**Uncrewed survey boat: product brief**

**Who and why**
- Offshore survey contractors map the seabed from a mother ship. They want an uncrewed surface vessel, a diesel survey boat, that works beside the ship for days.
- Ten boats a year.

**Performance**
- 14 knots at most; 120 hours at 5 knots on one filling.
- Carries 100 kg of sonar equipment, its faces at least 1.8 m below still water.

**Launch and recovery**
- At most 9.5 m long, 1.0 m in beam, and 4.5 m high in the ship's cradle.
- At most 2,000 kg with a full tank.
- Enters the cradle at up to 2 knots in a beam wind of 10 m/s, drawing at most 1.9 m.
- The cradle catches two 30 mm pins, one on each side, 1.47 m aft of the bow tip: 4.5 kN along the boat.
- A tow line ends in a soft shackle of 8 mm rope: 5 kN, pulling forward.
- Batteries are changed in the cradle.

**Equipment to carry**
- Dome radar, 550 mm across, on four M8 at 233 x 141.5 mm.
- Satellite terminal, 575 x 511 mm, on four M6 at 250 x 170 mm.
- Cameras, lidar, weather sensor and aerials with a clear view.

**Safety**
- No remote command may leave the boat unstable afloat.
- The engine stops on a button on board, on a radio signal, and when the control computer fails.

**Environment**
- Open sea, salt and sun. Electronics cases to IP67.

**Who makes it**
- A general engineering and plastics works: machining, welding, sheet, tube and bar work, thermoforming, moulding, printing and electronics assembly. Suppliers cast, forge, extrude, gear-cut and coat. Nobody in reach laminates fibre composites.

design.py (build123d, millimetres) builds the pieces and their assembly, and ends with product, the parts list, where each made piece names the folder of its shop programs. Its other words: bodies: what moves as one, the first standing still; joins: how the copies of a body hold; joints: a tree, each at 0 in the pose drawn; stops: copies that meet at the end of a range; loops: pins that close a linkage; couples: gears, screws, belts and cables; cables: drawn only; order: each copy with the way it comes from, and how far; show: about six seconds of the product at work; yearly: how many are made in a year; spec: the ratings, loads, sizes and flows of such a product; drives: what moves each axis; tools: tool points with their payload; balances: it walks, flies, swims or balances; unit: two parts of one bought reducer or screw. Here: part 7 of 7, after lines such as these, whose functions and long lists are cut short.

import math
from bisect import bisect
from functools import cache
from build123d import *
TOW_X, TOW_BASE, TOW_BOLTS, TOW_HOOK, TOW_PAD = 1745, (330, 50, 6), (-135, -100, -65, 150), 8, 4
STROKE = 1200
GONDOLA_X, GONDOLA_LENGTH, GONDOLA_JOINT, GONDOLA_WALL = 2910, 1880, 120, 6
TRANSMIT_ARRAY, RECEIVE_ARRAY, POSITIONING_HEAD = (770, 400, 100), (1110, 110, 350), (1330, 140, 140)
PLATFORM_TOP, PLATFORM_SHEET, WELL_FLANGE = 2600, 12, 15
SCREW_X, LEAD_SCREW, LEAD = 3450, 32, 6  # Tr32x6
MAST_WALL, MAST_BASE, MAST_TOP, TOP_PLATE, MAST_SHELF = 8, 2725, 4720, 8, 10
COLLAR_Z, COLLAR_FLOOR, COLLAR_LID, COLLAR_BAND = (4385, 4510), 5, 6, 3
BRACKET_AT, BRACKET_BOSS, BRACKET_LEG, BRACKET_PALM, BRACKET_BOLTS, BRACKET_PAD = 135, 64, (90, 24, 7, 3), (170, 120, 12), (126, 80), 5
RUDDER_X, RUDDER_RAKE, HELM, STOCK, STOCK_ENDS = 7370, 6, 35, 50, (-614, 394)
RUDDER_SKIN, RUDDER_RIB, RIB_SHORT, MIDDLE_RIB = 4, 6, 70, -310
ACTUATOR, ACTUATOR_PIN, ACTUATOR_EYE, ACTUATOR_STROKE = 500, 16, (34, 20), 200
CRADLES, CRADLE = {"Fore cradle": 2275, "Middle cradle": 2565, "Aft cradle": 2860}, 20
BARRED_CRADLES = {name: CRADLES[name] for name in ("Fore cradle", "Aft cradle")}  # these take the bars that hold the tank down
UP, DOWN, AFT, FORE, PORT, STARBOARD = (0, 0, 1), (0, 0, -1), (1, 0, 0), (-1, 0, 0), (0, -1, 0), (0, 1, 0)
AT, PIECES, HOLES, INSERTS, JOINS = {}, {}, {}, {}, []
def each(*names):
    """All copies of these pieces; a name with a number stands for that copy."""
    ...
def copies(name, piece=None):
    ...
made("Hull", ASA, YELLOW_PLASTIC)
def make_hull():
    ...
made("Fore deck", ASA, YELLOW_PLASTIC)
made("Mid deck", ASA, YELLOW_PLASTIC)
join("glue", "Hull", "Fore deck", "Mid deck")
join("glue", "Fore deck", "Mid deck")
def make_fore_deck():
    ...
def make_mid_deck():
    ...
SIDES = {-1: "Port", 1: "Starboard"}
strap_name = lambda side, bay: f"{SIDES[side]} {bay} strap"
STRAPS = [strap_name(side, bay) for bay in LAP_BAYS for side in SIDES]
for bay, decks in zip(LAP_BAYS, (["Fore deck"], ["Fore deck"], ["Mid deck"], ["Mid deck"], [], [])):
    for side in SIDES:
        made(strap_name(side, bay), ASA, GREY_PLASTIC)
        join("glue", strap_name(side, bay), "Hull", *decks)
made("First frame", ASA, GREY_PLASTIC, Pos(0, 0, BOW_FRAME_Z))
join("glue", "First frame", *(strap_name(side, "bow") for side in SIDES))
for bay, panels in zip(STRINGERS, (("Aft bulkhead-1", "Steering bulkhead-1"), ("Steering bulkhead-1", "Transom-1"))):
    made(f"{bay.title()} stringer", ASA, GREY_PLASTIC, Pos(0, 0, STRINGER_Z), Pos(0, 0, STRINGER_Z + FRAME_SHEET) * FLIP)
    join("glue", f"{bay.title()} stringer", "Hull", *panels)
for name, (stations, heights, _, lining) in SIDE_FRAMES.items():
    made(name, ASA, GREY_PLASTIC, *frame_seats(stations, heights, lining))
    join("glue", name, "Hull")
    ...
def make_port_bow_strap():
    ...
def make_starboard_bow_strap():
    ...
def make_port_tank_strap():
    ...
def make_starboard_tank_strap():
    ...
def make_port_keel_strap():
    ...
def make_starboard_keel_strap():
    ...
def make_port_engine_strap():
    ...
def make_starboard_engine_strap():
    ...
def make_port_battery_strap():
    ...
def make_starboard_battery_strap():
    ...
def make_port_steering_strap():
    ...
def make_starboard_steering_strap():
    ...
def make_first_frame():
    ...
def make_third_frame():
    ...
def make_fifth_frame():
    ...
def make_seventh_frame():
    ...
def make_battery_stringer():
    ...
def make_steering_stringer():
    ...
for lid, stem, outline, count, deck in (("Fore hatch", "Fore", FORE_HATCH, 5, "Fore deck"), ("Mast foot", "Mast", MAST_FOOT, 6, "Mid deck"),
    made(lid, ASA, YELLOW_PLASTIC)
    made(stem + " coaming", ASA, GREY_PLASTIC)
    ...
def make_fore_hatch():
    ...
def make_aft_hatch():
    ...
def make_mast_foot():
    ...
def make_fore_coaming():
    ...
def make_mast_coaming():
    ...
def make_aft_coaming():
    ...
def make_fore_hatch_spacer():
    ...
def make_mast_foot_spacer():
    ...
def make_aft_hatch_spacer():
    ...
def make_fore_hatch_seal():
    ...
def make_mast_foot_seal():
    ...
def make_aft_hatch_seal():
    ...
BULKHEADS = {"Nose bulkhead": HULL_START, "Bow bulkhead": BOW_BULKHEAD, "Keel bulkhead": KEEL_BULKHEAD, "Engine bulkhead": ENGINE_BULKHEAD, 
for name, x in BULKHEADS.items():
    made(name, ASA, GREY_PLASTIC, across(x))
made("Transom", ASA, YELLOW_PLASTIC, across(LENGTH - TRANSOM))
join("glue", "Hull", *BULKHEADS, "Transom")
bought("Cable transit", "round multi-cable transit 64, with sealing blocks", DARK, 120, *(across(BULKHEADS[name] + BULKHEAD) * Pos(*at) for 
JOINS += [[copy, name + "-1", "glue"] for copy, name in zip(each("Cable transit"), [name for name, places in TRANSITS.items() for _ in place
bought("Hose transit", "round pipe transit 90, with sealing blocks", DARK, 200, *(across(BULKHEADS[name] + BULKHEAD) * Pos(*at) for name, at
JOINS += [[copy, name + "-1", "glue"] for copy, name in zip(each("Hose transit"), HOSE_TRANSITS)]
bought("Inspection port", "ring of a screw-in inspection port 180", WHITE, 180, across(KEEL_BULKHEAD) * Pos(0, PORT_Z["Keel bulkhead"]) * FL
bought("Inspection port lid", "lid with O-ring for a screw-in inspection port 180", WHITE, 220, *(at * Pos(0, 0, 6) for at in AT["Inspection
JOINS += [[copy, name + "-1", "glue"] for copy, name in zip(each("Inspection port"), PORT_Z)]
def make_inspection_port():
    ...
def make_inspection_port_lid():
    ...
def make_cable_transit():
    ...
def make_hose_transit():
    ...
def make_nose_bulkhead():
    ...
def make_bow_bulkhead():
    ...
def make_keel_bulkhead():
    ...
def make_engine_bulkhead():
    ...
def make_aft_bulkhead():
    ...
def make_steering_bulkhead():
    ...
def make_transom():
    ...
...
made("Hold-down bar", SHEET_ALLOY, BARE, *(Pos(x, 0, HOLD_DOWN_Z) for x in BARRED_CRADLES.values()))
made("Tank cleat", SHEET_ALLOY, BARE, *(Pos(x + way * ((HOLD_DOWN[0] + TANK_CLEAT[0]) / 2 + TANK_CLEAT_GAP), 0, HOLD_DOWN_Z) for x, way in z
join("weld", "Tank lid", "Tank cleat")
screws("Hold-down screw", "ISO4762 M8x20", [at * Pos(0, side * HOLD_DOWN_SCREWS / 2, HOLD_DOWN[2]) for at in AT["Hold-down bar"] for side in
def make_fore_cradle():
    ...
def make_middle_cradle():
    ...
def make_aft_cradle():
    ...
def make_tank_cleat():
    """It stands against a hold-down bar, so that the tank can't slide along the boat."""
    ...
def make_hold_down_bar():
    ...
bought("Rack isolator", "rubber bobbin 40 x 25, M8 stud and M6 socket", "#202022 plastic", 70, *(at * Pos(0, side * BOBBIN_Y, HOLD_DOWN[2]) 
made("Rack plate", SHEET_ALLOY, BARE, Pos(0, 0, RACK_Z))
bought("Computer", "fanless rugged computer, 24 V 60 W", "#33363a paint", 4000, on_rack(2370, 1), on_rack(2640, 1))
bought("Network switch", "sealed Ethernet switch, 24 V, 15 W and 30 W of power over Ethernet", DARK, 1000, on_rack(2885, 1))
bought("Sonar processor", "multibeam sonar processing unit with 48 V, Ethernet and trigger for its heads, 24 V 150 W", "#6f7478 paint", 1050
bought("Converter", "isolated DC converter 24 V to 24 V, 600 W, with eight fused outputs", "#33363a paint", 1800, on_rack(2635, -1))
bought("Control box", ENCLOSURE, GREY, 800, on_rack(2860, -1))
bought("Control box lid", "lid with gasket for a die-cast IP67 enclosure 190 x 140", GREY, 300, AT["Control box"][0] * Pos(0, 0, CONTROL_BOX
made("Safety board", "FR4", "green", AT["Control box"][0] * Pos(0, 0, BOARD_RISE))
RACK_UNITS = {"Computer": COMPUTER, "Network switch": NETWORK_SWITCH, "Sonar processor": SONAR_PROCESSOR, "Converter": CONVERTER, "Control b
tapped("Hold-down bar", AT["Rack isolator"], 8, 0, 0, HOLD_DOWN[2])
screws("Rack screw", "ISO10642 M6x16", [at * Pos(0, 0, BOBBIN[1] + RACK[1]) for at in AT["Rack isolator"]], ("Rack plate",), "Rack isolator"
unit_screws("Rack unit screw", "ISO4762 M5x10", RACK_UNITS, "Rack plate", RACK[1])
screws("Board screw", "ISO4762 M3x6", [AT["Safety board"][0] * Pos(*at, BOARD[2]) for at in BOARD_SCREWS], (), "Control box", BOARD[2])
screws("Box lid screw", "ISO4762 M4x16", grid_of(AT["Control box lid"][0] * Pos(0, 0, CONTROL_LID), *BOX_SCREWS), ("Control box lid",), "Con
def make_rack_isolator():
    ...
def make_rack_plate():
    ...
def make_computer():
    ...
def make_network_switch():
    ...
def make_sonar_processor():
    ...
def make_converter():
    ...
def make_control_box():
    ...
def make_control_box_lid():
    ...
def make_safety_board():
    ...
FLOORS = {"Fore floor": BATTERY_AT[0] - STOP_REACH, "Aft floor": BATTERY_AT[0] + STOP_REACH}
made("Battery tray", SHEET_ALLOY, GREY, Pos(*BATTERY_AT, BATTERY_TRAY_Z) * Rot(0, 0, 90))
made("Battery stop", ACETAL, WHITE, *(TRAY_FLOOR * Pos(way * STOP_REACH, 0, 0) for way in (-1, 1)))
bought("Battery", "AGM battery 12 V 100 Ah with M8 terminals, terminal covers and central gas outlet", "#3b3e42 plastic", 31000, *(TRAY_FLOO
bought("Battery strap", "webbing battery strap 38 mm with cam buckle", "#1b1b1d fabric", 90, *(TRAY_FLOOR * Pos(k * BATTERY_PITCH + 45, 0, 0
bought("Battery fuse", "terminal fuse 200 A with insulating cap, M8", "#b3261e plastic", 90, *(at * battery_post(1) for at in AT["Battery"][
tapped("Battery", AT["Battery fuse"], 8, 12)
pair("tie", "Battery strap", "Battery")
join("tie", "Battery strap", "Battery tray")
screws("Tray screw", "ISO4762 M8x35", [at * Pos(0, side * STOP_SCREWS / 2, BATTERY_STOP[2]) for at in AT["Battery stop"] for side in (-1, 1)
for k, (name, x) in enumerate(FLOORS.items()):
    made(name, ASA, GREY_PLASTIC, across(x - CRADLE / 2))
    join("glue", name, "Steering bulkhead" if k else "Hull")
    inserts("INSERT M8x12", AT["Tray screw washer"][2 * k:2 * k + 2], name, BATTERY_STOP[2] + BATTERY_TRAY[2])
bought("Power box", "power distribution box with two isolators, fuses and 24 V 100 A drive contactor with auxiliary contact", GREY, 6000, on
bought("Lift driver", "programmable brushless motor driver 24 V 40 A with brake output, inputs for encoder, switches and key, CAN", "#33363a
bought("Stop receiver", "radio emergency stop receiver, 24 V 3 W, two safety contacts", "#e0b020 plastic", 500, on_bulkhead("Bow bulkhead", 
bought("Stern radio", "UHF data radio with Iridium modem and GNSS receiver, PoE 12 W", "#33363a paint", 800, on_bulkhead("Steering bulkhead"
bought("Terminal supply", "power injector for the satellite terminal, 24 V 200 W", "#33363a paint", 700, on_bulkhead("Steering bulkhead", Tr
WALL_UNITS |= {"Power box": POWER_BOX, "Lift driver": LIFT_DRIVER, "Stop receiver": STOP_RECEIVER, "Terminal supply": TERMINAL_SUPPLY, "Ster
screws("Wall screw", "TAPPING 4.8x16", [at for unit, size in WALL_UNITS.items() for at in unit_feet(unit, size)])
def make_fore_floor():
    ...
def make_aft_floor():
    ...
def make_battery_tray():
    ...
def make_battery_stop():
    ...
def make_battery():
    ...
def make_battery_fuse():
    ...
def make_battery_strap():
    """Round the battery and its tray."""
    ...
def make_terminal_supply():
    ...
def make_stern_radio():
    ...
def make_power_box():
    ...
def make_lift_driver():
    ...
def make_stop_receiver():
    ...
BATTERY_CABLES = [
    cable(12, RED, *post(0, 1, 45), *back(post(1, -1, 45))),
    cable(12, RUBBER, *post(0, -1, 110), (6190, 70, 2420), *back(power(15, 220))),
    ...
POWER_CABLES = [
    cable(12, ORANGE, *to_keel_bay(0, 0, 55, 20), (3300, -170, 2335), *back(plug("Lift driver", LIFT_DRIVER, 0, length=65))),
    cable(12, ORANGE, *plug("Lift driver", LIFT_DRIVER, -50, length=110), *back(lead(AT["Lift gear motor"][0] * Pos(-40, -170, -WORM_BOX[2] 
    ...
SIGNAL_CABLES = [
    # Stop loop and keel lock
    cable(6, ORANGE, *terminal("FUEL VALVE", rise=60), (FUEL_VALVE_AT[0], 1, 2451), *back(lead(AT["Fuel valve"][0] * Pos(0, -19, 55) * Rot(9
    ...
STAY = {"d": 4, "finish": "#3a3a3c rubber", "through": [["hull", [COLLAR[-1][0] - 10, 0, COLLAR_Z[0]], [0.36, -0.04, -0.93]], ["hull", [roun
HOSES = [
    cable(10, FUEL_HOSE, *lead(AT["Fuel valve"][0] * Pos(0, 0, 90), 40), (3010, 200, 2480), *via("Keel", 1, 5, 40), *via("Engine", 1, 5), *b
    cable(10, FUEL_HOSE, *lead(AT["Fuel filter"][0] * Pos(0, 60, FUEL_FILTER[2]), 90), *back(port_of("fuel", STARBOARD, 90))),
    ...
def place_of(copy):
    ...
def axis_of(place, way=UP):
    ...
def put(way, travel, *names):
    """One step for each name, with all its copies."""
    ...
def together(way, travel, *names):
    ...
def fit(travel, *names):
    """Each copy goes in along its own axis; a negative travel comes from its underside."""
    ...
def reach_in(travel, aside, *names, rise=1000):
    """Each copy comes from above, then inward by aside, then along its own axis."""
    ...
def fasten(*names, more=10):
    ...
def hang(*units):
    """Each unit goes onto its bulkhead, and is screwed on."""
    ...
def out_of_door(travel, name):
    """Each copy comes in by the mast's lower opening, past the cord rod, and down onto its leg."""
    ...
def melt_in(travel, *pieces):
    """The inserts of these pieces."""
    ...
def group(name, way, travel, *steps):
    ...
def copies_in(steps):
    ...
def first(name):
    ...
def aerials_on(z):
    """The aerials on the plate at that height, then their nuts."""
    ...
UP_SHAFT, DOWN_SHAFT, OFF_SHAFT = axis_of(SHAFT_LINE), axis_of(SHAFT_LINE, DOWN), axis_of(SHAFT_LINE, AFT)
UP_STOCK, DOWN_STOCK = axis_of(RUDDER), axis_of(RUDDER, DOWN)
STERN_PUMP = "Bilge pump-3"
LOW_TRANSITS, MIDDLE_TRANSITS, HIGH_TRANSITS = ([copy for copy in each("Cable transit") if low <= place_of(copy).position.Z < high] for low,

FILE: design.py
STRUCTURE = [
    *first("Hull"),
    *put(UP, 1300, *BULKHEADS, "Transom", *CRADLES, *FLOORS, "Rudder block", "Steering frame"),
    *melt_in(40, "Steering bulkhead", "Transom", *BARRED_CRADLES, *FLOORS), *put(UP, 700, "Seventh frame"),
    *put(UP, 1100, "Engine bed"), *fasten("Fore bed screw", "Aft bed screw"), *fit(40, "Hose transit-3"),
    *group("air elbow", FORE, 30, first("Air elbow-1"), put(AFT, 180, "Air elbow-2")), *put(UP, 900, *BEDDINGS),  # the beads are laid wet and take their shape under the well
    *group("well", UP, 1300, first("Well side-1"), put(FORE, 50, "Fore keel frame"), put(AFT, 50, "Aft keel frame"), put(STARBOARD, 500, "Well side-2"), put(UP, 50, "Well flange"),
           put(DOWN, 200, "Keel guide-1", "Keel guide-2", "Guide shim-1", "Guide shim-2"), put(UP, 100, "Keel guide-3", "Keel guide-4", "Guide shim-3", "Guide shim-4"), fit(10, "Guide screw seal"), fasten("Guide screw")),
    *group("stern tube", DOWN_SHAFT, 900, first("Stern tube"), put(DOWN_SHAFT, 140, "Tube bearing")),
    *fit(40, "Bracket pad", "Backing plate"),
    *group("bracket", axis_of(PALM), 60, first("Shaft bracket"), put(DOWN_SHAFT, 140, "Rubber bearing")), *fasten("Bracket bolt"),
    *hang(STERN_PUMP),
    *group("steering shelf", UP, 500, first("Steering shelf"), put(UP_STOCK, 60, "Pedestal", "Stop post", "Rudder housing"), fasten("Post foot screw", "Rudder housing bolt"), put(UP_STOCK, 40, "Lip seal-1", "Lip seal-2")),
    *group("rudder tube", DOWN_STOCK, 320, first("Rudder tube"), fit(-70, "Rudder bush")), *fit(40, "Hose transit-4"),
    *hang(*sorted(set(each(*WALL_UNITS)) - {STERN_PUMP}, key=lambda copy: (place_of(copy).position.Z, copy))),
    *fit(40, *LOW_TRANSITS, "Hose transit-1", "Hose transit-2"), *fit(120, "Anode seal", "Hull anode"), *fasten("Anode bolt"),
    *fit(-20, "Skin fitting gasket-1", "Skin fitting gasket-2", "Skin fitting gasket-4", "Exhaust gasket"), *fit(60, "Skin fitting-1", "Skin fitting-2", "Skin fitting-4", "Skin fitting nut", "Seacock", "Bilge manifold", "Outlet valve-2"),
    *fit(120, "Exhaust outlet", "Exhaust nut", "Deck gland-3", "Deck gland nut-3"), *put(UP, 500, "Battery stringer", "Steering stringer"), *fit(40, *MIDDLE_TRANSITS),
    *group("nose", FORE, 50, first("Nose plate"), melt_in(30, "Nose plate"), put(FORE, 30, "Nose cap")), *fasten("Nose screw"), *fit(40, "Inspection port"),
]
SHAFT_STEPS = [
    *group("shaft", DOWN_SHAFT, 1900, first("Propeller shaft"), put(OFF_SHAFT, 20, "Shaft key-1"), put(DOWN_SHAFT, 130, "Propeller", "Propeller nut"), fasten("Nut set screw")),
    *together(UP_SHAFT, 320, "Shaft seal bellows", "Shaft seal rotor"), *fasten("Rotor set screw"), *put(OFF_SHAFT, 20, "Shaft key-2"), *put(UP_SHAFT, 110, "Coupling"), *fasten("Coupling bolt"),
]
ENGINE_STEPS = [
    *put(UP, 1000, "Engine mount"), *fasten("Mount screw"),
    {"group": "engine", "steps": [*together(UP, 30, "Engine", "Gearbox flange"), *put(DOWN_SHAFT, 30, "Flexible disc"), *fasten("Disc screw")]},
    {"put": ["@engine"], "path": [[0, 0, 60], [0, 0, 1040]]}, *reach_in(40, 70, "Mount washer", "Mount nut"), *reach_in(35, 70, "Flange screw"),
]
RUDDER_STEPS = [
    *group("rudder", DOWN_STOCK, 420, first("Rudder stock"), put(UP_STOCK, 420, "Root rib"), put(DOWN_STOCK, 330, "Middle rib", "Tip rib"),
           put(PORT, 60, "Port rudder skin"), put(STARBOARD, 60, "Starboard rudder skin"), [{"put": each("Rudder core"), "in_place": "poured"}], put(DOWN_STOCK, 30, "Tip plate"), fasten("Tip screw"), put(UP_STOCK, 20, "Sensor magnet")),
    *put(UP_STOCK, 60, "Thrust washer", "Tiller"), *fit(110, "Tiller bolt"), *fit(25, "Tiller bolt nut washer", "Tiller bolt nut"),
]
STEERING_STEPS = [
    *together(UP, 400, "Steering actuator", "Actuator rod"), *fit(60, "Actuator pin"),
    *put(UP_STOCK, 40, "Sensor bridge"), *fasten("Bridge screw"), *put(UP_STOCK, 40, "Rudder sensor"), *fasten("Rudder sensor screw"),
]
along_joint = lambda *names: [{"put": ["@" + name.lower()] if name in STRAP_SEATS else each(name), "path": [[0, 15 if name.startswith("Port") else -15, 0], [0, 0, 900]]} for name in names]
TANK_STRAPS = [strap_name(side, "tank") for side in SIDES]
POWER_STEPS = [
    *along_joint(*TANK_STRAPS),
    *group("tank", UP, 1100, first("Tank side-1"), put(PORT, 300, "Tank side-2"), put(UP, 700, "Tank baffle", "Tank end"), put(UP, 30, "Tank lid", "Tank boss", "Tank cleat"), put(UP, 700, "Filler elbow", "Fuel valve", "Tank sender")),
    *put(UP, 500, "Hold-down bar"), *fasten("Hold-down screw"), *put(UP, 40, "Rack isolator", "Rack plate"), *fasten("Rack screw"),
    *put(UP, 400, *RACK_UNITS), *fasten("Rack unit screw"), *put(UP, 80, "Safety board"), *fasten("Board screw"), *put(UP, 30, "Control box lid"), *fasten("Box lid screw"),
    {"put": each("Battery tray"), "path": [[0, 0, 200], [-20, 0, 0], [0, 0, 400]]}, *put(UP, 600, "Battery stop"), *fasten("Tray screw"), *put(UP, 900, "Battery"), *put(UP, 30, "Battery fuse"), {"put": each("Battery strap"), "in_place": "tied"},
]
FRAME_STEPS = [
    *(step for name in STRAPS for step in (group(name.lower(), UP, 400, first(name), melt_in(20, name))[:1] if name in STRAP_SEATS else [])),
    *along_joint(*(name for name in STRAPS if name not in TANK_STRAPS)),
    *put(UP, 700, "First frame"),
    *({"put": [copy], "path": [[0, 14 if k % 2 else -14, 0], [0, 0, 900]]} for name in ("Third frame", "Fifth frame") for k, copy in enumerate(each(name))),
]
GONDOLA_STEPS = group(
    "keel", DOWN, 1300,
    group("strut", UP, 50, first("Strut foot"), put(UP, 30, "Strut"))[:1], first("Gondola frame"), put(UP, 40, "Foot dowel"), [{"put": ["@strut"], "from": list(UP), "travel": 50}], fasten("Foot screw"),
    fit(30, "Fore ballast", "Low ballast", "Aft ballast", "Transmit array", "Receive array", "Positioning head", "Attitude unit", "Junction bottle"),
    fasten("Fore ballast screw", "Aft ballast screw", "Transmit array screw", "Receive array screw", "Positioning head screw", "Gondola unit screw"),
    group("belly", DOWN, 150, first("Gondola belly"), fit(20, *BELLY_CUSHIONS)), group("dome", UP, 2650, first("Gondola dome"), fit(20, *DOME_CUSHIONS)),
    fasten("Belly screw", "Dome screw"), put(AFT, 30, "Gondola tail", "Tail anode"), fasten("Tail screw"),
)
PLATFORM_STEPS = [
    *group("platform", UP, 400, first("Platform"), put(UP, 40, "Lock magnet"), fasten("Magnet screw"), put(UP, 70, "Side block", "Limit switch-1", "Afloat switch", "Draw-wire sensor"), fasten("Block screw", "Sensor screw"),
           fit(55, "Switch screw-1", "Switch screw-2", "Switch screw-5", "Switch screw-6"), put(DOWN, 20, "Strut wiper"), put(UP, 70, "Lift housing"), fasten("Housing screw")),
    *fasten("Platform screw"), *fit(40, *HIGH_TRANSITS),
    {"put": each("Lift gear motor", "Lift output hub"), "path": [[0, 0, -30], [0, -16, 0], [-440, 0, 0], [0, 0, 500]]},  # through the hand hole
    *fasten("Worm box screw"), *put(UP, 70, "Lift sleeve"), *together(UP, 40, "Lift bearing outer ring", "Lift bearing inner ring"), *put(UP, 30, "Bearing cap"), *fasten("Bearing cap screw"),
]
LIFT_STEPS = [*group("lift screw", UP, 250, together(UP, 30, "Lift screw", "Lift nut"), put(AFT, 20, "Lift key")), *fit(30, "End washer"), *fasten("End screw"), *fit(25, "Inspection port lid")]
CAP_STEPS = [
    *group("cap", UP, 1400, first("Strut cap"), put(DOWN, 30, "Lock pad"), fasten("Pad screw")), *fasten("Cap bolt"), *fit(50, "Lift nut screw"), *put(UP, 30, "Strut lid"), *fasten("Lid screw"), *fit(20, "Lid grommet", "Rod grommet"),
]
DECK_STEPS = [
    *group("fore deck", UP, 500, first("Fore deck"), put(DOWN, 400, "Fore coaming", "Bow doubler"), melt_in(30, "Fore coaming"), put(UP, 150, "Fore hatch seal"), fit(15, "Fore hatch spacer"),
           fit(-20, "Skin fitting gasket-3"), fit(60, "Skin fitting-3", "Outlet valve-1"), fit(40, "Bow pad", "Bow fitting", "Bow backing", "Tow pad-1"), fit(-30, "Tow pad-2", "Tow backing"), fasten("Bow screw"),
           group("guard", UP, 30, first("Guard prop"), put(axis_of(AT["Guard prop"][0], DOWN), 70, "Tow guard"))[:1],
           group("tow fitting", UP, 30, first("Tow base"), put(UP, 30, "Tow hook", "@guard")), fasten("Tow screw")),
    *group("mid deck", UP, 1700, first("Mid deck"), put(DOWN, 450, "Mast coaming", "Aft coaming", "Cover landing"), melt_in(30, "Mast coaming", "Aft coaming", "Cover landing"),
           put(UP, 450, "Mast foot seal", "Aft hatch seal", "Cover front seal"), fit(15, "Cover cushion", "Mast foot spacer", "Aft hatch spacer"), fit(-20, "Filler gasket"), fit(110, "Deck filler", "Filler nut", "Filler cap")),
]
MAST_STEPS = [
    *group("mast", UP, 1400,
           group("cord guide", UP, 1400, first("Cord tube lid"), put(DOWN, 30, "Cord rod"), put(DOWN, 1700, "Cord tube"))[:1], first("Mast shelf"), put(UP, 1400, "@cord guide"), put(UP, 30, "Cord grip", *each("Shelf grommet")[:2]),
           put(DOWN, 60, "Top bush", "Buffer", "Limit switch-2"), fit(55, "Switch screw-3", "Switch screw-4"), put(UP, 30, "Mast switch", "Radio unit"), fasten("Mast switch screw"), put(AFT, 30, "Duct wall"), fit(20, *each("Shelf grommet")[2:]),
           put(PORT, 150, "Port mast half"), put(STARBOARD, 150, "Starboard mast half"), put(DOWN, 200, "Mast leg", "Air duct"), put(UP, 2050, "Mast foot"), fit(30, "Air cowl"),
           fit(50, "Mast vent"), reach_in(16, 0, "Vent elbow", rise=-1100), fit(50, "Stop button"), reach_in(32, 0, "Stop button nut-1", rise=-900), fit(50, "Cradle key switch"), reach_in(32, 0, "Stop button nut-2", rise=-900),
           group("radar shelf", FORE, 150, first("Radar arm"), put(UP, 60, "Radar tray"), put(AFT, 100, "Arm sleeve")), fasten("Radar arm screw"), put(FORE, 100, "Cable cover"), put(UP, 800, "Radome"), fasten("Radome screw"),
           group("collar", UP, 350, first("Collar floor"), put(UP, 30, "Collar post", "Collar band-1", "Collar band-2"), fit(70, "Camera", "Side light", "Collar grommet"), reach_in(55, 0, "Panel nut"), fit(25, "Collar socket-1", "Collar socket nut-1")),
           group("collar lid", UP, 250, first("Collar lid"), aerials_on(COLLAR_Z[1]), fit(25, "Collar socket-2", "Collar socket nut-2")), fasten("Collar screw"),
           fit(50, "Deck gland-1", "Deck gland-4"), reach_in(32, 0, "Deck gland nut-1", "Deck gland nut-4", rise=250), group("mast top", UP, 60, first("Top plate"), aerials_on(MAST_TOP)),
           group("tail aerial", axis_of(TRAILING_EDGE, AFT), 60, first("Tail aerial"), fit(-80, "Aerial clip-1"), fit(80, "Aerial clip-2")),
           fit(50, "Deck gland-2"), fit(32, "Deck gland nut-2"),
           fit(30, "Upper panel seal", "Upper panel"), fasten("Upper panel screw", "Saddle screw")),
    *out_of_door(40, "Mast bolt washer"), *out_of_door(312, "Mast bolt"), *fasten("Mast foot screw"), *fit(30, "Lower panel seal", "Lower panel"), *fasten("Lower panel screw"),
]
CLOSING_STEPS = [
    *group("stern post", AFT, 60, first("Post base"), put(AFT, 30, "Post cheek"), put(AFT, 100, "Stern post"), fit(30, "Post plate")), *fasten("Post bolt"),
    *put(UP, 60, "Cover side seal"), *put(PORT, 30, "Port lap seal"), *put(STARBOARD, 30, "Starboard lap seal"), *fit(15, "Cover spacer"), *put(UP, 300, "Cover middle seal", "Cover rear seal"), *group("aft cover", UP, 450, first("Aft cover"), put(UP, 30, "Aerial pad", "Deck aerial")), *fasten("Cover screw"), *fit(40, "Deck eye"),
    *group("whip", axis_of(ARM_AXIS, FORE), 120, first("Stern whip"), put(DOWN, 90, "Lower whip arm"), fit(30, "Whip nut"), put(UP, 800, "Upper whip arm")),
    *put(axis_of(ARM_AXIS, AFT), 80, "Whip arm cap"), *fit(50, "Whip arm bolt washer", "Whip arm bolt"), *reach_in(20, 200, "Whip arm bolt nut washer", "Whip arm bolt nut", rise=100),
    *fit(30, "Satellite terminal"), *fasten("Terminal screw"),
    *put(UP, 200, "Fore hatch", "Aft hatch"), *fasten("Fore hatch screw", "Aft hatch screw"), {"put": each("Cable wrap"), "in_place": "tied"},
]
# Cables and hoses are laid as their units go in, and are not among the steps
ORDER = [*STRUCTURE, *SHAFT_STEPS, *ENGINE_STEPS, *RUDDER_STEPS, *STEERING_STEPS, *POWER_STEPS, *FRAME_STEPS, *PLATFORM_STEPS, *GONDOLA_STEPS, *LIFT_STEPS, *CAP_STEPS, *DECK_STEPS, *MAST_STEPS, *CLOSING_STEPS]


if __name__ == "__main__":
    assembly = Compound(children=[
        *copies("Hull", make_hull()),  # Hull
        *copies("Fore deck", make_fore_deck()),  # Fore deck
        *copies("Mid deck", make_mid_deck()),  # Mid deck
        *copies("Port bow strap", make_port_bow_strap()),  # Port bow strap
        *copies("Starboard bow strap", make_starboard_bow_strap()),  # Starboard bow strap
        *copies("Port tank strap", make_port_tank_strap()),  # Port tank strap
        *copies("Starboard tank strap", make_starboard_tank_strap()),  # Starboard tank strap
        *copies("Port keel strap", make_port_keel_strap()),  # Port keel strap
        *copies("Starboard keel strap", make_starboard_keel_strap()),  # Starboard keel strap
        *copies("Port engine strap", make_port_engine_strap()),  # Port engine strap
        *copies("Starboard engine strap", make_starboard_engine_strap()),  # Starboard engine strap
        *copies("Port battery strap", make_port_battery_strap()),  # Port battery strap
        *copies("Starboard battery strap", make_starboard_battery_strap()),  # Starboard battery strap
        *copies("Port steering strap", make_port_steering_strap()),  # Port steering strap
        *copies("Starboard steering strap", make_starboard_steering_strap()),  # Starboard steering strap
        *copies("First frame", make_first_frame()),  # First frame
        *copies("Third frame", make_third_frame()),  # Third frame
        *copies("Fifth frame", make_fifth_frame()),  # Fifth frame
        *copies("Seventh frame", make_seventh_frame()),  # Seventh frame
        *copies("Battery stringer", make_battery_stringer()),  # Battery stringer
        *copies("Steering stringer", make_steering_stringer()),  # Steering stringer
        *copies("Fore hatch", make_fore_hatch()),  # Fore hatch
        *copies("Fore coaming", make_fore_coaming()),  # Fore coaming
        *copies("Fore hatch seal", make_fore_hatch_seal()),  # Fore hatch seal
        *copies("Fore hatch screw, thread sealant"),  # Fore hatch screw, thread sealant
        *copies("Fore hatch spacer", make_fore_hatch_spacer()),  # Fore hatch spacer
        *copies("Insert M6"),  # Insert M6
        *copies("Mast foot", make_mast_foot()),  # Mast foot
        *copies("Mast coaming", make_mast_coaming()),  # Mast coaming
        *copies("Mast foot seal", make_mast_foot_seal()),  # Mast foot seal
        *copies("Mast foot screw, thread sealant"),  # Mast foot screw, thread sealant
        *copies("Mast foot spacer", make_mast_foot_spacer()),  # Mast foot spacer
        *copies("Aft hatch", make_aft_hatch()),  # Aft hatch
        *copies("Aft coaming", make_aft_coaming()),  # Aft coaming
        *copies("Aft hatch seal", make_aft_hatch_seal()),  # Aft hatch seal
        *copies("Aft hatch screw, thread sealant"),  # Aft hatch screw, thread sealant
        *copies("Aft hatch spacer", make_aft_hatch_spacer()),  # Aft hatch spacer
        *copies("Nose bulkhead", make_nose_bulkhead()),  # Nose bulkhead
        *copies("Bow bulkhead", make_bow_bulkhead()),  # Bow bulkhead
        *copies("Keel bulkhead", make_keel_bulkhead()),  # Keel bulkhead
        *copies("Engine bulkhead", make_engine_bulkhead()),  # Engine bulkhead
        *copies("Aft bulkhead", make_aft_bulkhead()),  # Aft bulkhead
        *copies("Steering bulkhead", make_steering_bulkhead()),  # Steering bulkhead
        *copies("Transom", make_transom()),  # Transom
        *copies("Cable transit", make_cable_transit()),  # Cable transit
        *copies("Hose transit", make_hose_transit()),  # Hose transit
        *copies("Inspection port", make_inspection_port()),  # Inspection port
        *copies("Inspection port lid", make_inspection_port_lid()),  # Inspection port lid
        *copies("Nose plate", make_nose_plate()),  # Nose plate
        *copies("Nose cap", make_nose_cap()),  # Nose cap
        *copies("Nose screw"),  # Nose screw
        *copies("Nose screw washer"),  # Nose screw washer
        *copies("Insert M8"),  # Insert M8
        *copies("Cover landing", make_cover_landing()),  # Cover landing
        *copies("Aft cover", make_aft_cover()),  # Aft cover
        *copies("Cover front seal", make_cover_front_seal()),  # Cover front seal
        *copies("Cover side seal", make_cover_side_seal()),  # Cover side seal
        *copies("Cover screw, thread sealant"),  # Cover screw, thread sealant
        *copies("Cover spacer", make_cover_spacer()),  # Cover spacer
        *copies("Port lap seal", make_port_lap_seal()),  # Port lap seal
        *copies("Starboard lap seal", make_starboard_lap_seal()),  # Starboard lap seal
        *copies("Deck eye", make_deck_eye()),  # Deck eye
        *copies("Cover cushion", make_cover_cushion()),  # Cover cushion
        *copies("Cover middle seal", make_cover_middle_seal()),  # Cover middle seal
        *copies("Cover rear seal", make_cover_rear_seal()),  # Cover rear seal
        *copies("Bow fitting", make_bow_fitting()),  # Bow fitting
        *copies("Bow pad", make_bow_pad()),  # Bow pad
        *copies("Bow doubler", make_bow_doubler()),  # Bow doubler
        *copies("Bow backing", make_bow_backing()),  # Bow backing
        *copies("Bow screw, thread sealant"),  # Bow screw, thread sealant
        *copies("Bow screw nut washer"),  # Bow screw nut washer
        *copies("Bow screw nut"),  # Bow screw nut
        *copies("Tow base", make_tow_base()),  # Tow base
        *copies("Tow pad", make_tow_pad()),  # Tow pad
        *copies("Tow backing", make_tow_backing()),  # Tow backing
        *copies("Tow hook", make_tow_hook()),  # Tow hook
        *copies("Tow guard", make_tow_guard()),  # Tow guard
        *copies("Guard prop", make_guard_prop()),  # Guard prop
        *copies("Tow screw, thread sealant"),  # Tow screw, thread sealant
        *copies("Tow screw nut washer"),  # Tow screw nut washer
        *copies("Tow screw nut"),  # Tow screw nut
        *copies("Aerial pad", make_aerial_pad()),  # Aerial pad
        *copies("Deck aerial", make_deck_aerial()),  # Deck aerial
        *copies("Skin fitting", make_skin_fitting()),  # Skin fitting
        *copies("Skin fitting nut", make_skin_fitting_nut()),  # Skin fitting nut
        *copies("Seacock", make_seacock()),  # Seacock
        *copies("Outlet valve", make_outlet_valve()),  # Outlet valve
        *copies("Deck filler", make_deck_filler()),  # Deck filler
        *copies("Filler cap", make_filler_cap()),  # Filler cap
        *copies("Filler gasket", make_filler_gasket()),  # Filler gasket
        *copies("Filler nut", make_filler_nut()),  # Filler nut
        *copies("Skin fitting gasket", make_skin_fitting_gasket()),  # Skin fitting gasket
        *copies("Bilge manifold", make_bilge_manifold()),  # Bilge manifold
        *copies("Gondola dome", make_gondola_dome()),  # Gondola dome
        *copies("Gondola belly", make_gondola_belly()),  # Gondola belly
        *copies("Gondola frame", make_gondola_frame()),  # Gondola frame
        *copies("Gondola tail", make_gondola_tail()),  # Gondola tail
        *copies("Strut", make_strut()),  # Strut
        *copies("Strut foot", make_strut_foot()),  # Strut foot
        *copies("Foot screw, thread lock"),  # Foot screw, thread lock
        *copies("Foot screw washer"),  # Foot screw washer
        *copies("Foot dowel"),  # Foot dowel
        *copies("Dome screw, thread sealant"),  # Dome screw, thread sealant
        *copies("Belly screw, thread sealant"),  # Belly screw, thread sealant
        *copies("Gondola cushion", make_gondola_cushion()),  # Gondola cushion
        *copies("Tail anode", make_tail_anode()),  # Tail anode
        *copies("Tail screw, thread sealant"),  # Tail screw, thread sealant
        *copies("Fore ballast", make_fore_ballast()),  # Fore ballast
        *copies("Low ballast", make_low_ballast()),  # Low ballast
        *copies("Aft ballast", make_aft_ballast()),  # Aft ballast
        *copies("Fore ballast screw, thread lock"),  # Fore ballast screw, thread lock
        *copies("Aft ballast screw, thread lock"),  # Aft ballast screw, thread lock
        *copies("Transmit array", make_transmit_array()),  # Transmit array
        *copies("Transmit array screw, thread lock"),  # Transmit array screw, thread lock
        *copies("Receive array", make_receive_array()),  # Receive array
        *copies("Receive array screw, thread lock"),  # Receive array screw, thread lock
        *copies("Positioning head", make_positioning_head()),  # Positioning head
        *copies("Positioning head screw, thread lock"),  # Positioning head screw, thread lock
        *copies("Attitude unit", make_attitude_unit()),  # Attitude unit
        *copies("Junction bottle", make_junction_bottle()),  # Junction bottle
        *copies("Gondola unit screw, thread lock"),  # Gondola unit screw, thread lock
        *copies("Fore keel frame", make_fore_keel_frame()),  # Fore keel frame
        *copies("Aft keel frame", make_aft_keel_frame()),  # Aft keel frame
        *copies("Well side", make_well_side()),  # Well side
        *copies("Well flange", make_well_flange()),  # Well flange
        *copies("Platform", make_platform()),  # Platform
        *copies("Keel guide", make_keel_guide()),  # Keel guide
        *copies("Guide shim", make_guide_shim()),  # Guide shim
        *copies("Strut wiper", make_strut_wiper()),  # Strut wiper
        *copies("Port bedding", make_port_bedding()),  # Port bedding
        *copies("Starboard bedding", make_starboard_bedding()),  # Starboard bedding
        *copies("Fore bedding", make_fore_bedding()),  # Fore bedding
        *copies("Aft bedding", make_aft_bedding()),  # Aft bedding
        *copies("Guide screw seal", make_guide_screw_seal()),  # Guide screw seal
        *copies("Guide screw"),  # Guide screw
        *copies("Platform screw, thread lock"),  # Platform screw, thread lock
        *copies("Strut cap", make_strut_cap()),  # Strut cap
        *copies("Strut lid", make_strut_lid()),  # Strut lid
        *copies("Lock pad", make_lock_pad()),  # Lock pad
        *copies("Side block", make_side_block()),  # Side block
        *copies("Lock magnet", make_lock_magnet()),  # Lock magnet
        *copies("Buffer", make_buffer()),  # Buffer
        *copies("Limit switch", make_limit_switch()),  # Limit switch
        *copies("Afloat switch", make_afloat_switch()),  # Afloat switch
        *copies("Draw-wire sensor", make_draw_wire_sensor()),  # Draw-wire sensor
        *copies("Magnet screw, thread lock"),  # Magnet screw, thread lock
        *copies("Pad screw, thread lock"),  # Pad screw, thread lock
        *copies("Block screw, thread lock"),  # Block screw, thread lock
        *copies("Block screw washer"),  # Block screw washer
        *copies("Cap bolt"),  # Cap bolt
        *copies("Cap bolt washer"),  # Cap bolt washer
        *copies("Cap bolt nut washer"),  # Cap bolt nut washer
        *copies("Cap bolt nut"),  # Cap bolt nut
        *copies("Lid screw, thread lock"),  # Lid screw, thread lock
        *copies("Lid grommet", make_lid_grommet()),  # Lid grommet
        *copies("Rod grommet", make_rod_grommet()),  # Rod grommet
        *copies("Switch screw"),  # Switch screw
        *copies("Sensor screw, thread lock"),  # Sensor screw, thread lock
        *copies("Lift housing", make_lift_housing()),  # Lift housing
        *copies("Lift bearing outer ring", make_lift_bearing_outer_ring()),  # Lift bearing outer ring
        *copies("Lift bearing inner ring", make_lift_bearing_inner_ring()),  # Lift bearing inner ring
        *copies("Lift gear motor", make_lift_gear_motor()),  # Lift gear motor
        *copies("Lift output hub", make_lift_output_hub()),  # Lift output hub

        *copies("Lift screw", make_lift_screw()),  # Lift screw
        *copies("Lift nut", make_lift_nut()),  # Lift nut
        *copies("Lift key", make_lift_key()),  # Lift key
        *copies("Bearing cap", make_bearing_cap()),  # Bearing cap
        *copies("Lift sleeve", make_lift_sleeve()),  # Lift sleeve
        *copies("End washer", make_end_washer()),  # End washer
        *copies("Top bush", make_top_bush()),  # Top bush
        *copies("Housing screw, thread lock"),  # Housing screw, thread lock
        *copies("Worm box screw, thread lock"),  # Worm box screw, thread lock
        *copies("Bearing cap screw, thread lock"),  # Bearing cap screw, thread lock
        *copies("End screw, thread lock"),  # End screw, thread lock
        *copies("Lift nut screw", make_lift_nut_screw()),  # Lift nut screw
        *copies("Port mast half", make_port_mast_half()),  # Port mast half
        *copies("Starboard mast half", make_starboard_mast_half()),  # Starboard mast half
        *copies("Mast shelf", make_mast_shelf()),  # Mast shelf
        *copies("Top plate", make_top_plate()),  # Top plate
        *copies("Mast switch", make_mast_switch()),  # Mast switch
        *copies("Radio unit", make_radio_unit()),  # Radio unit
        *copies("Mast switch screw, thread lock"),  # Mast switch screw, thread lock
        *copies("Cord tube", make_cord_tube()),  # Cord tube
        *copies("Cord tube lid", make_cord_tube_lid()),  # Cord tube lid
        *copies("Cord rod", make_cord_rod()),  # Cord rod
        *copies("Cord grip", make_cord_grip()),  # Cord grip
        *copies("Shelf grommet", make_shelf_grommet()),  # Shelf grommet
        *copies("Air cowl", make_air_cowl()),  # Air cowl
        *copies("Mast vent", make_mast_vent()),  # Mast vent
        *copies("Vent elbow", make_vent_elbow()),  # Vent elbow
        *copies("Mast leg", make_mast_leg()),  # Mast leg
        *copies("Mast bolt, thread lock"),  # Mast bolt, thread lock
        *copies("Mast bolt washer"),  # Mast bolt washer
        *copies("Upper panel", make_upper_panel()),  # Upper panel
        *copies("Upper panel seal", make_upper_panel_seal()),  # Upper panel seal
        *copies("Upper panel screw"),  # Upper panel screw
        *copies("Lower panel", make_lower_panel()),  # Lower panel
        *copies("Lower panel seal", make_lower_panel_seal()),  # Lower panel seal
        *copies("Lower panel screw"),  # Lower panel screw
        *copies("Air duct", make_air_duct()),  # Air duct
        *copies("Air elbow", make_air_elbow()),  # Air elbow
        *copies("Duct wall", make_duct_wall()),  # Duct wall
        *copies("Collar floor", make_collar_floor()),  # Collar floor
        *copies("Collar band", make_collar_band()),  # Collar band
        *copies("Collar post", make_collar_post()),  # Collar post
        *copies("Collar lid", make_collar_lid()),  # Collar lid
        *copies("Collar screw, thread lock"),  # Collar screw, thread lock
        *copies("Collar socket", make_collar_socket()),  # Collar socket
        *copies("Collar socket nut", make_collar_socket_nut()),  # Collar socket nut
        *copies("Camera", make_camera()),  # Camera
        *copies("Side light", make_side_light()),  # Side light
        *copies("Panel nut", make_panel_nut()),  # Panel nut
        *copies("Saddle screw"),  # Saddle screw
        *copies("Cable wrap", make_cable_wrap()),  # Cable wrap
        *copies("Radar arm", make_radar_arm()),  # Radar arm
        *copies("Arm sleeve", make_arm_sleeve()),  # Arm sleeve
        *copies("Radar tray", make_radar_tray()),  # Radar tray
        *copies("Cable cover", make_cable_cover()),  # Cable cover
        *copies("Radome", make_radome()),  # Radome
        *copies("Radar arm screw, thread lock"),  # Radar arm screw, thread lock
        *copies("Radar arm screw washer"),  # Radar arm screw washer
        *copies("Radome screw, thread lock"),  # Radome screw, thread lock
        *copies("Radome screw washer"),  # Radome screw washer
        *copies("Collar grommet", make_collar_grommet()),  # Collar grommet
        *copies("Beacon", make_beacon()),  # Beacon
        *copies("Beacon nut"),  # Beacon nut
        *copies("Thin whip", make_thin_whip()),  # Thin whip
        *copies("Thin whip nut"),  # Thin whip nut
        *copies("Positioning aerial", make_positioning_aerial()),  # Positioning aerial
        *copies("Positioning aerial nut"),  # Positioning aerial nut
        *copies("Rod aerial", make_rod_aerial()),  # Rod aerial
        *copies("Rod aerial nut"),  # Rod aerial nut
        *copies("Long aerial", make_long_aerial()),  # Long aerial
        *copies("Long aerial nut"),  # Long aerial nut
        *copies("Weather sensor", make_weather_sensor()),  # Weather sensor
        *copies("Weather sensor nut"),  # Weather sensor nut
        *copies("Short aerial", make_short_aerial()),  # Short aerial
        *copies("Short aerial nut"),  # Short aerial nut
        *copies("Lidar", make_lidar()),  # Lidar
        *copies("Lidar nut"),  # Lidar nut
        *copies("Backup aerial", make_backup_aerial()),  # Backup aerial
        *copies("Backup aerial nut"),  # Backup aerial nut
        *copies("Aerial clip", make_aerial_clip()),  # Aerial clip
        *copies("Tail aerial", make_tail_aerial()),  # Tail aerial
        *copies("Deck gland", make_deck_gland()),  # Deck gland
        *copies("Deck gland nut", make_deck_gland_nut()),  # Deck gland nut
        *copies("Stop button", make_stop_button()),  # Stop button
        *copies("Cradle key switch", make_cradle_key_switch()),  # Cradle key switch
        *copies("Stop button nut", make_stop_button_nut()),  # Stop button nut
        *copies("Engine", make_engine()),  # Engine
        *copies("Gearbox flange", make_gearbox_flange()),  # Gearbox flange
        *copies("Propeller shaft", make_propeller_shaft()),  # Propeller shaft
        *copies("Propeller", make_propeller()),  # Propeller
        *copies("Propeller nut", make_propeller_nut()),  # Propeller nut
        *copies("Shaft key", make_shaft_key()),  # Shaft key
        *copies("Flexible disc", make_flexible_disc()),  # Flexible disc
        *copies("Coupling", make_coupling()),  # Coupling
        *copies("Shaft seal bellows", make_shaft_seal_bellows()),  # Shaft seal bellows
        *copies("Shaft seal rotor", make_shaft_seal_rotor()),  # Shaft seal rotor
        *copies("Stern tube", make_stern_tube()),  # Stern tube
        *copies("Rotor set screw, thread lock"),  # Rotor set screw, thread lock
        *copies("Nut set screw, thread lock"),  # Nut set screw, thread lock
        *copies("Tube bearing", make_tube_bearing()),  # Tube bearing
        *copies("Disc screw, thread lock"),  # Disc screw, thread lock
        *copies("Flange screw, thread lock"),  # Flange screw, thread lock
        *copies("Coupling bolt"),  # Coupling bolt
        *copies("Coupling bolt washer"),  # Coupling bolt washer
        *copies("Coupling bolt nut washer"),  # Coupling bolt nut washer
        *copies("Coupling bolt nut"),  # Coupling bolt nut
        *copies("Shaft bracket", make_shaft_bracket()),  # Shaft bracket
        *copies("Rubber bearing", make_rubber_bearing()),  # Rubber bearing
        *copies("Bracket pad", make_bracket_pad()),  # Bracket pad
        *copies("Backing plate", make_backing_plate()),  # Backing plate
        *copies("Bracket bolt, thread sealant"),  # Bracket bolt, thread sealant
        *copies("Bracket bolt nut washer"),  # Bracket bolt nut washer
        *copies("Bracket bolt nut"),  # Bracket bolt nut
        *copies("Engine bed", make_engine_bed()),  # Engine bed
        *copies("Engine mount", make_engine_mount()),  # Engine mount
        *copies("Mount washer"),  # Mount washer
        *copies("Mount nut"),  # Mount nut
        *copies("Mount screw, thread lock"),  # Mount screw, thread lock
        *copies("Fore bed screw, thread sealant"),  # Fore bed screw, thread sealant
        *copies("Fore bed screw washer"),  # Fore bed screw washer
        *copies("Aft bed screw, thread sealant"),  # Aft bed screw, thread sealant
        *copies("Aft bed screw washer"),  # Aft bed screw washer
        *copies("Water strainer", make_water_strainer()),  # Water strainer
        *copies("Fuel filter", make_fuel_filter()),  # Fuel filter
        *copies("Air fan", make_air_fan()),  # Air fan
        *copies("Engine control", make_engine_control()),  # Engine control
        *copies("Extinguisher", make_extinguisher()),  # Extinguisher
        *copies("Waterlock", make_waterlock()),  # Waterlock
        *copies("Bilge pump", make_bilge_pump()),  # Bilge pump
        *copies("Diaphragm pump", make_diaphragm_pump()),  # Diaphragm pump
        *copies("Seacock handle", make_seacock_handle()),  # Seacock handle
        *copies("Siphon breaker", make_siphon_breaker()),  # Siphon breaker
        *copies("Exhaust outlet", make_exhaust_outlet()),  # Exhaust outlet
        *copies("Exhaust gasket", make_exhaust_gasket()),  # Exhaust gasket
        *copies("Exhaust nut", make_exhaust_nut()),  # Exhaust nut
        *copies("Hull anode", make_hull_anode()),  # Hull anode
        *copies("Anode seal", make_anode_seal()),  # Anode seal
        *copies("Anode bolt, thread sealant"),  # Anode bolt, thread sealant
        *copies("Anode bolt nut washer"),  # Anode bolt nut washer
        *copies("Anode bolt nut"),  # Anode bolt nut
        *copies("Port rudder skin", make_port_rudder_skin()),  # Port rudder skin
        *copies("Starboard rudder skin", make_starboard_rudder_skin()),  # Starboard rudder skin
        *copies("Root rib", make_root_rib()),  # Root rib
        *copies("Middle rib", make_middle_rib()),  # Middle rib
        *copies("Tip rib", make_tip_rib()),  # Tip rib
        *copies("Rudder stock", make_rudder_stock()),  # Rudder stock
        *copies("Tip plate", make_tip_plate()),  # Tip plate
        *copies("Rudder core", make_rudder_core()),  # Rudder core
        *copies("Tip screw, thread sealant"),  # Tip screw, thread sealant
        *copies("Rudder tube", make_rudder_tube()),  # Rudder tube
        *copies("Rudder block", make_rudder_block()),  # Rudder block
        *copies("Rudder bush", make_rudder_bush()),  # Rudder bush
        *copies("Steering shelf", make_steering_shelf()),  # Steering shelf
        *copies("Steering frame", make_steering_frame()),  # Steering frame
        *copies("Rudder housing", make_rudder_housing()),  # Rudder housing
        *copies("Lip seal", make_lip_seal()),  # Lip seal
        *copies("Thrust washer", make_thrust_washer()),  # Thrust washer
        *copies("Tiller", make_tiller()),  # Tiller
        *copies("Pedestal", make_pedestal()),  # Pedestal
        *copies("Stop post", make_stop_post()),  # Stop post
        *copies("Sensor bridge", make_sensor_bridge()),  # Sensor bridge
        *copies("Rudder sensor", make_rudder_sensor()),  # Rudder sensor
        *copies("Sensor magnet", make_sensor_magnet()),  # Sensor magnet
        *copies("Steering actuator", make_steering_actuator()),  # Steering actuator
        *copies("Actuator rod", make_actuator_rod()),  # Actuator rod
        *copies("Actuator pin", make_actuator_pin()),  # Actuator pin
        *copies("Rudder housing bolt"),  # Rudder housing bolt
        *copies("Rudder housing bolt nut washer"),  # Rudder housing bolt nut washer
        *copies("Rudder housing bolt nut"),  # Rudder housing bolt nut
        *copies("Post foot screw, thread lock"),  # Post foot screw, thread lock
        *copies("Post foot screw washer"),  # Post foot screw washer
        *copies("Tiller bolt", make_tiller_bolt()),  # Tiller bolt
        *copies("Tiller bolt nut washer"),  # Tiller bolt nut washer
        *copies("Tiller bolt nut"),  # Tiller bolt nut
        *copies("Bridge screw, thread lock"),  # Bridge screw, thread lock
        *copies("Rudder sensor screw, thread lock"),  # Rudder sensor screw, thread lock
        *copies("Stern post", make_stern_post()),  # Stern post
        *copies("Post base", make_post_base()),  # Post base
        *copies("Post cheek", make_post_cheek()),  # Post cheek
        *copies("Post plate", make_post_plate()),  # Post plate
        *copies("Satellite terminal", make_satellite_terminal()),  # Satellite terminal
        *copies("Post bolt, thread sealant"),  # Post bolt, thread sealant
        *copies("Post bolt washer"),  # Post bolt washer
        *copies("Post bolt nut washer"),  # Post bolt nut washer
        *copies("Post bolt nut"),  # Post bolt nut
        *copies("Terminal screw, thread lock"),  # Terminal screw, thread lock
        *copies("Stern whip", make_stern_whip()),  # Stern whip
        *copies("Whip nut"),  # Whip nut
        *copies("Lower whip arm", make_lower_whip_arm()),  # Lower whip arm
        *copies("Upper whip arm", make_upper_whip_arm()),  # Upper whip arm
        *copies("Whip arm cap", make_whip_arm_cap()),  # Whip arm cap
        *copies("Whip arm bolt"),  # Whip arm bolt
        *copies("Whip arm bolt washer"),  # Whip arm bolt washer
        *copies("Whip arm bolt nut washer"),  # Whip arm bolt nut washer
        *copies("Whip arm bolt nut"),  # Whip arm bolt nut
        *copies("Tank side", make_tank_side()),  # Tank side
        *copies("Tank end", make_tank_end()),  # Tank end
        *copies("Tank baffle", make_tank_baffle()),  # Tank baffle
        *copies("Tank lid", make_tank_lid()),  # Tank lid
        *copies("Tank boss", make_tank_boss()),  # Tank boss
        *copies("Filler elbow", make_filler_elbow()),  # Filler elbow
        *copies("Fuel valve", make_fuel_valve()),  # Fuel valve
        *copies("Tank sender", make_tank_sender()),  # Tank sender
        *copies("Fore cradle", make_fore_cradle()),  # Fore cradle
        *copies("Middle cradle", make_middle_cradle()),  # Middle cradle
        *copies("Aft cradle", make_aft_cradle()),  # Aft cradle
        *copies("Hold-down bar", make_hold_down_bar()),  # Hold-down bar
        *copies("Tank cleat", make_tank_cleat()),  # Tank cleat
        *copies("Hold-down screw, thread sealant"),  # Hold-down screw, thread sealant
        *copies("Rack isolator", make_rack_isolator()),  # Rack isolator
        *copies("Rack plate", make_rack_plate()),  # Rack plate
        *copies("Computer", make_computer()),  # Computer
        *copies("Network switch", make_network_switch()),  # Network switch
        *copies("Sonar processor", make_sonar_processor()),  # Sonar processor
        *copies("Converter", make_converter()),  # Converter
        *copies("Control box", make_control_box()),  # Control box
        *copies("Control box lid", make_control_box_lid()),  # Control box lid
        *copies("Safety board", make_safety_board()),  # Safety board
        *copies("Rack screw, thread lock"),  # Rack screw, thread lock
        *copies("Rack unit screw, thread lock"),  # Rack unit screw, thread lock
        *copies("Board screw, thread lock"),  # Board screw, thread lock
        *copies("Box lid screw, thread lock"),  # Box lid screw, thread lock
        *copies("Battery tray", make_battery_tray()),  # Battery tray
        *copies("Battery stop", make_battery_stop()),  # Battery stop
        *copies("Battery", make_battery()),  # Battery
        *copies("Battery strap", make_battery_strap()),  # Battery strap
        *copies("Battery fuse", make_battery_fuse()),  # Battery fuse
        *copies("Tray screw, thread sealant"),  # Tray screw, thread sealant
        *copies("Tray screw washer"),  # Tray screw washer
        *copies("Fore floor", make_fore_floor()),  # Fore floor
        *copies("Aft floor", make_aft_floor()),  # Aft floor
        *copies("Power box", make_power_box()),  # Power box
        *copies("Lift driver", make_lift_driver()),  # Lift driver
        *copies("Stop receiver", make_stop_receiver()),  # Stop receiver
        *copies("Stern radio", make_stern_radio()),  # Stern radio
        *copies("Terminal supply", make_terminal_supply()),  # Terminal supply
        *copies("Wall screw"),  # Wall screw
    ])

point = lambda place: [round(v, 3) + 0.0 for v in place.position]
product = {
    "name": "Uncrewed surface vessel, a diesel survey boat with a lifting keel",
    "yearly": 10,

    "pieces": PIECES,
    # Engine and rack stand on rubber, and the lift nut floats; each is counted with the body that carries it
    "bodies": {
        "hull": each("Hull"),
        "keel": copies_in(GONDOLA_STEPS + CAP_STEPS) + each("Lift nut"),
        "lift screw": each("Lift screw", "Lift key", "Lift output hub", "Lift bearing inner ring", "Lift sleeve", "End washer", "End screw"),
        "propeller": [copy for copy in copies_in(SHAFT_STEPS) if copy != "Shaft seal bellows-1"] + each("Gearbox flange", "Flexible disc", "Disc screw", "Flange screw"),
        "rudder": copies_in(RUDDER_STEPS) + ["Actuator pin-1"],
        "actuator": each("Steering actuator"),
        "actuator rod": each("Actuator rod"),
    },
    "joins": JOINS,
    "joints": [
        # The keel passes AFLOAT only while a hand holds the cradle key: fully up, the slender hull has no stability of its own
        {"name": "keel lift", "type": "slide", "on": "hull", "moves": "keel", "at": [STRUT_MIDDLE, 0, PLATFORM_TOP], "axis": list(UP), "range": [0, STROKE]},
        {"name": "lift screw", "type": "hinge", "on": "hull", "moves": "lift screw", "at": point(LIFT), "axis": list(UP)},
        {"name": "propeller", "type": "hinge", "on": "hull", "moves": "propeller", "at": point(on_shaft(BRACKET_AT)), "axis": UP_SHAFT},
        {"name": "rudder", "type": "hinge", "on": "hull", "moves": "rudder", "at": point(RUDDER), "axis": UP_STOCK, "range": [-HELM, HELM]},
        {"name": "actuator swing", "type": "hinge", "on": "hull", "moves": "actuator", "at": point(PEDESTAL_PIN), "axis": UP_STOCK},
        {"name": "actuator stroke", "type": "slide", "on": "actuator", "moves": "actuator rod", "at": point(PEDESTAL_PIN * Pos(ACTUATOR / 2, 0, ACTUATOR_EYE[1] / 2)), "axis": axis_of(RUDDER, AFT)},
    ],
    "loops": [{"between": ["actuator rod", "rudder"], "at": point(TILLER_PIN), "axis": UP_STOCK}],
    "couples": [{"follows": "lift screw", "drive": "keel lift", "ratio": -360 / LEAD, "between": ["Lift screw-1", "Lift nut-1"], "unit": True}],
    "stops": [{"joint": "keel lift", "at": 0, "between": ["Lock pad-1", "Lock magnet-1"]}, {"joint": "keel lift", "at": STROKE, "between": ["Strut lid-1", "Buffer-1"]}],
    "drives": [
        # 24 N m at the screw, which turns 0.34 of it into lift; the driver's current limit is 31 N m
        {"joint": "keel lift", "by": ["Lift gear motor-1", "Lift output hub-1"], "rated": 8500, "peak": 11000, "speed": 15, "brake": True},
        {"joint": "propeller", "by": ["Engine-1", "Gearbox flange-1"], "rated": 170, "peak": 200, "speed": 9000},
        # 2500 N on the tiller: rated at full helm, peak amidships
        {"joint": "rudder", "by": ["Steering actuator-1", "Actuator rod-1"], "rated": 290, "peak": 375, "speed": 17, "brake": True},
    ],
    "tools": [{"on": "Gondola frame-1", "at": [GONDOLA_X + RECEIVE_ARRAY[0], 0, FRAME_UNDER], "payload_kg": 100}],
    "balances": True,  # it floats
    # 24 V bank: two AGM batteries in series, 100 Ah, red and black 12, fused at the terminal and charged by the 60 A alternator (red 14), through the power box (isolator, fuses, 100 A contactor):
    #   behind the contactor: keel lift motor with brake and encoder, 25 A, 33 A peak, on the lift driver, orange 12; steering actuator with its own driver, 13 A, orange 10; the engine's run solenoid, 1 A, orange 6
    #   always on: two fans 5 A each, black 7; throttle and gear actuator 2.5 A, black 8; five bilge pumps 2 A each, black 6; satellite terminal 7 A, black 8; converter 25 A, red 12
    # 24 V clean, 570 W of the converter's 600: computers, network switch and sonar processor, black 8; safety board and stop receiver, black 6; mast switch 7 A, black 8, which feeds radar, lidars, cameras, lights and the radio unit with the weather sensor
    # 48 V, 3 A, from the sonar processor to the gondola's junction bottle, with Ethernet and trigger, blue 12; from there to both arrays, positioning head and attitude unit
    # 12 V: the third battery, fused at the terminal and charged by the engine's own alternator: starter 150 A through the second isolator, red and black 12
    # Stop loop, orange 6: stop button, radio stop and watchdog in series on the safety board, whose relay feeds the tank's fuel valve (0.4 A) and the contactor (0.3 A); the board also switches the lock magnets (1.3 A)
    #   the contactor cuts keel lift, steering and the run solenoid on the injection pump, and its auxiliary contact takes the engine control's enable away, so that the gear goes to neutral
    #   the second contacts of stop receiver and stop button lie in the run solenoid's lead, and stop the engine even if the relay or the contactor sticks; the stop aerial has a coaxial lead of its own to the receiver, black 6
    # Blue 5 and 6: two limit switches, the afloat switch, the cradle key and the draw-wire encoder to the lift driver; heartbeat and lock release to the safety board; fuel level to the computer; fire switch to the engine control
    #   CAN from the computer to lift driver, engine control, steering actuator and rudder encoder; Ethernet to sonar processor, satellite terminal, stern radio and, black 20, the mast switch
    # Aerials, black 5 to 10: those on the mast to the radio unit; stern whip and deck aerial to the stern radio. Green 4: bonding of the anodes
    "cables": [*BATTERY_CABLES, *POWER_CABLES, *SIGNAL_CABLES, *HOSES, STAY],
    "order": ORDER,
    "show": [
        {"move": {"keel lift": STROKE}, "seconds": 1.5},
        {"move": {"keel lift": 0}, "seconds": 1.5},
        {"move": {"propeller": 720, "rudder": HELM}, "seconds": 1, "steady": True},
        {"move": {"propeller": 1800, "rudder": -HELM}, "seconds": 1.5, "steady": True},
        {"move": {"propeller": 2520, "rudder": 0}, "seconds": 1, "steady": True},
    ],
    # The hours are those of a tank of diesel at 5 knots, and IP67 is that of the cases: the mast breathes and the keel well is open to the sea
    "spec": {
        "grams": 1580000,
        "volts": 24, "ip": 67, "run_hours": 120,
        "hot": {"Exhaust outlet-1": 60},  # the exhaust is cooled by sea water
        "loads": [{"on": "Tow hook-1", "newtons": 5000, "way": list(FORE), "at": point(AT["Tow hook"][0] * Pos(-12, 22, TOW_HOOK / 2))}, {"on": "Bow fitting-1", "newtons": 4500, "way": list(AFT)},
                  {"on": "Rudder stock-1", "newtons": 5200, "way": list(PORT), "at": point(up_stock(MIDDLE_RIB))}, {"joint": "rudder", "newton_metres": 290}, {"joint": "propeller", "newton_metres": 170}],
    },
}
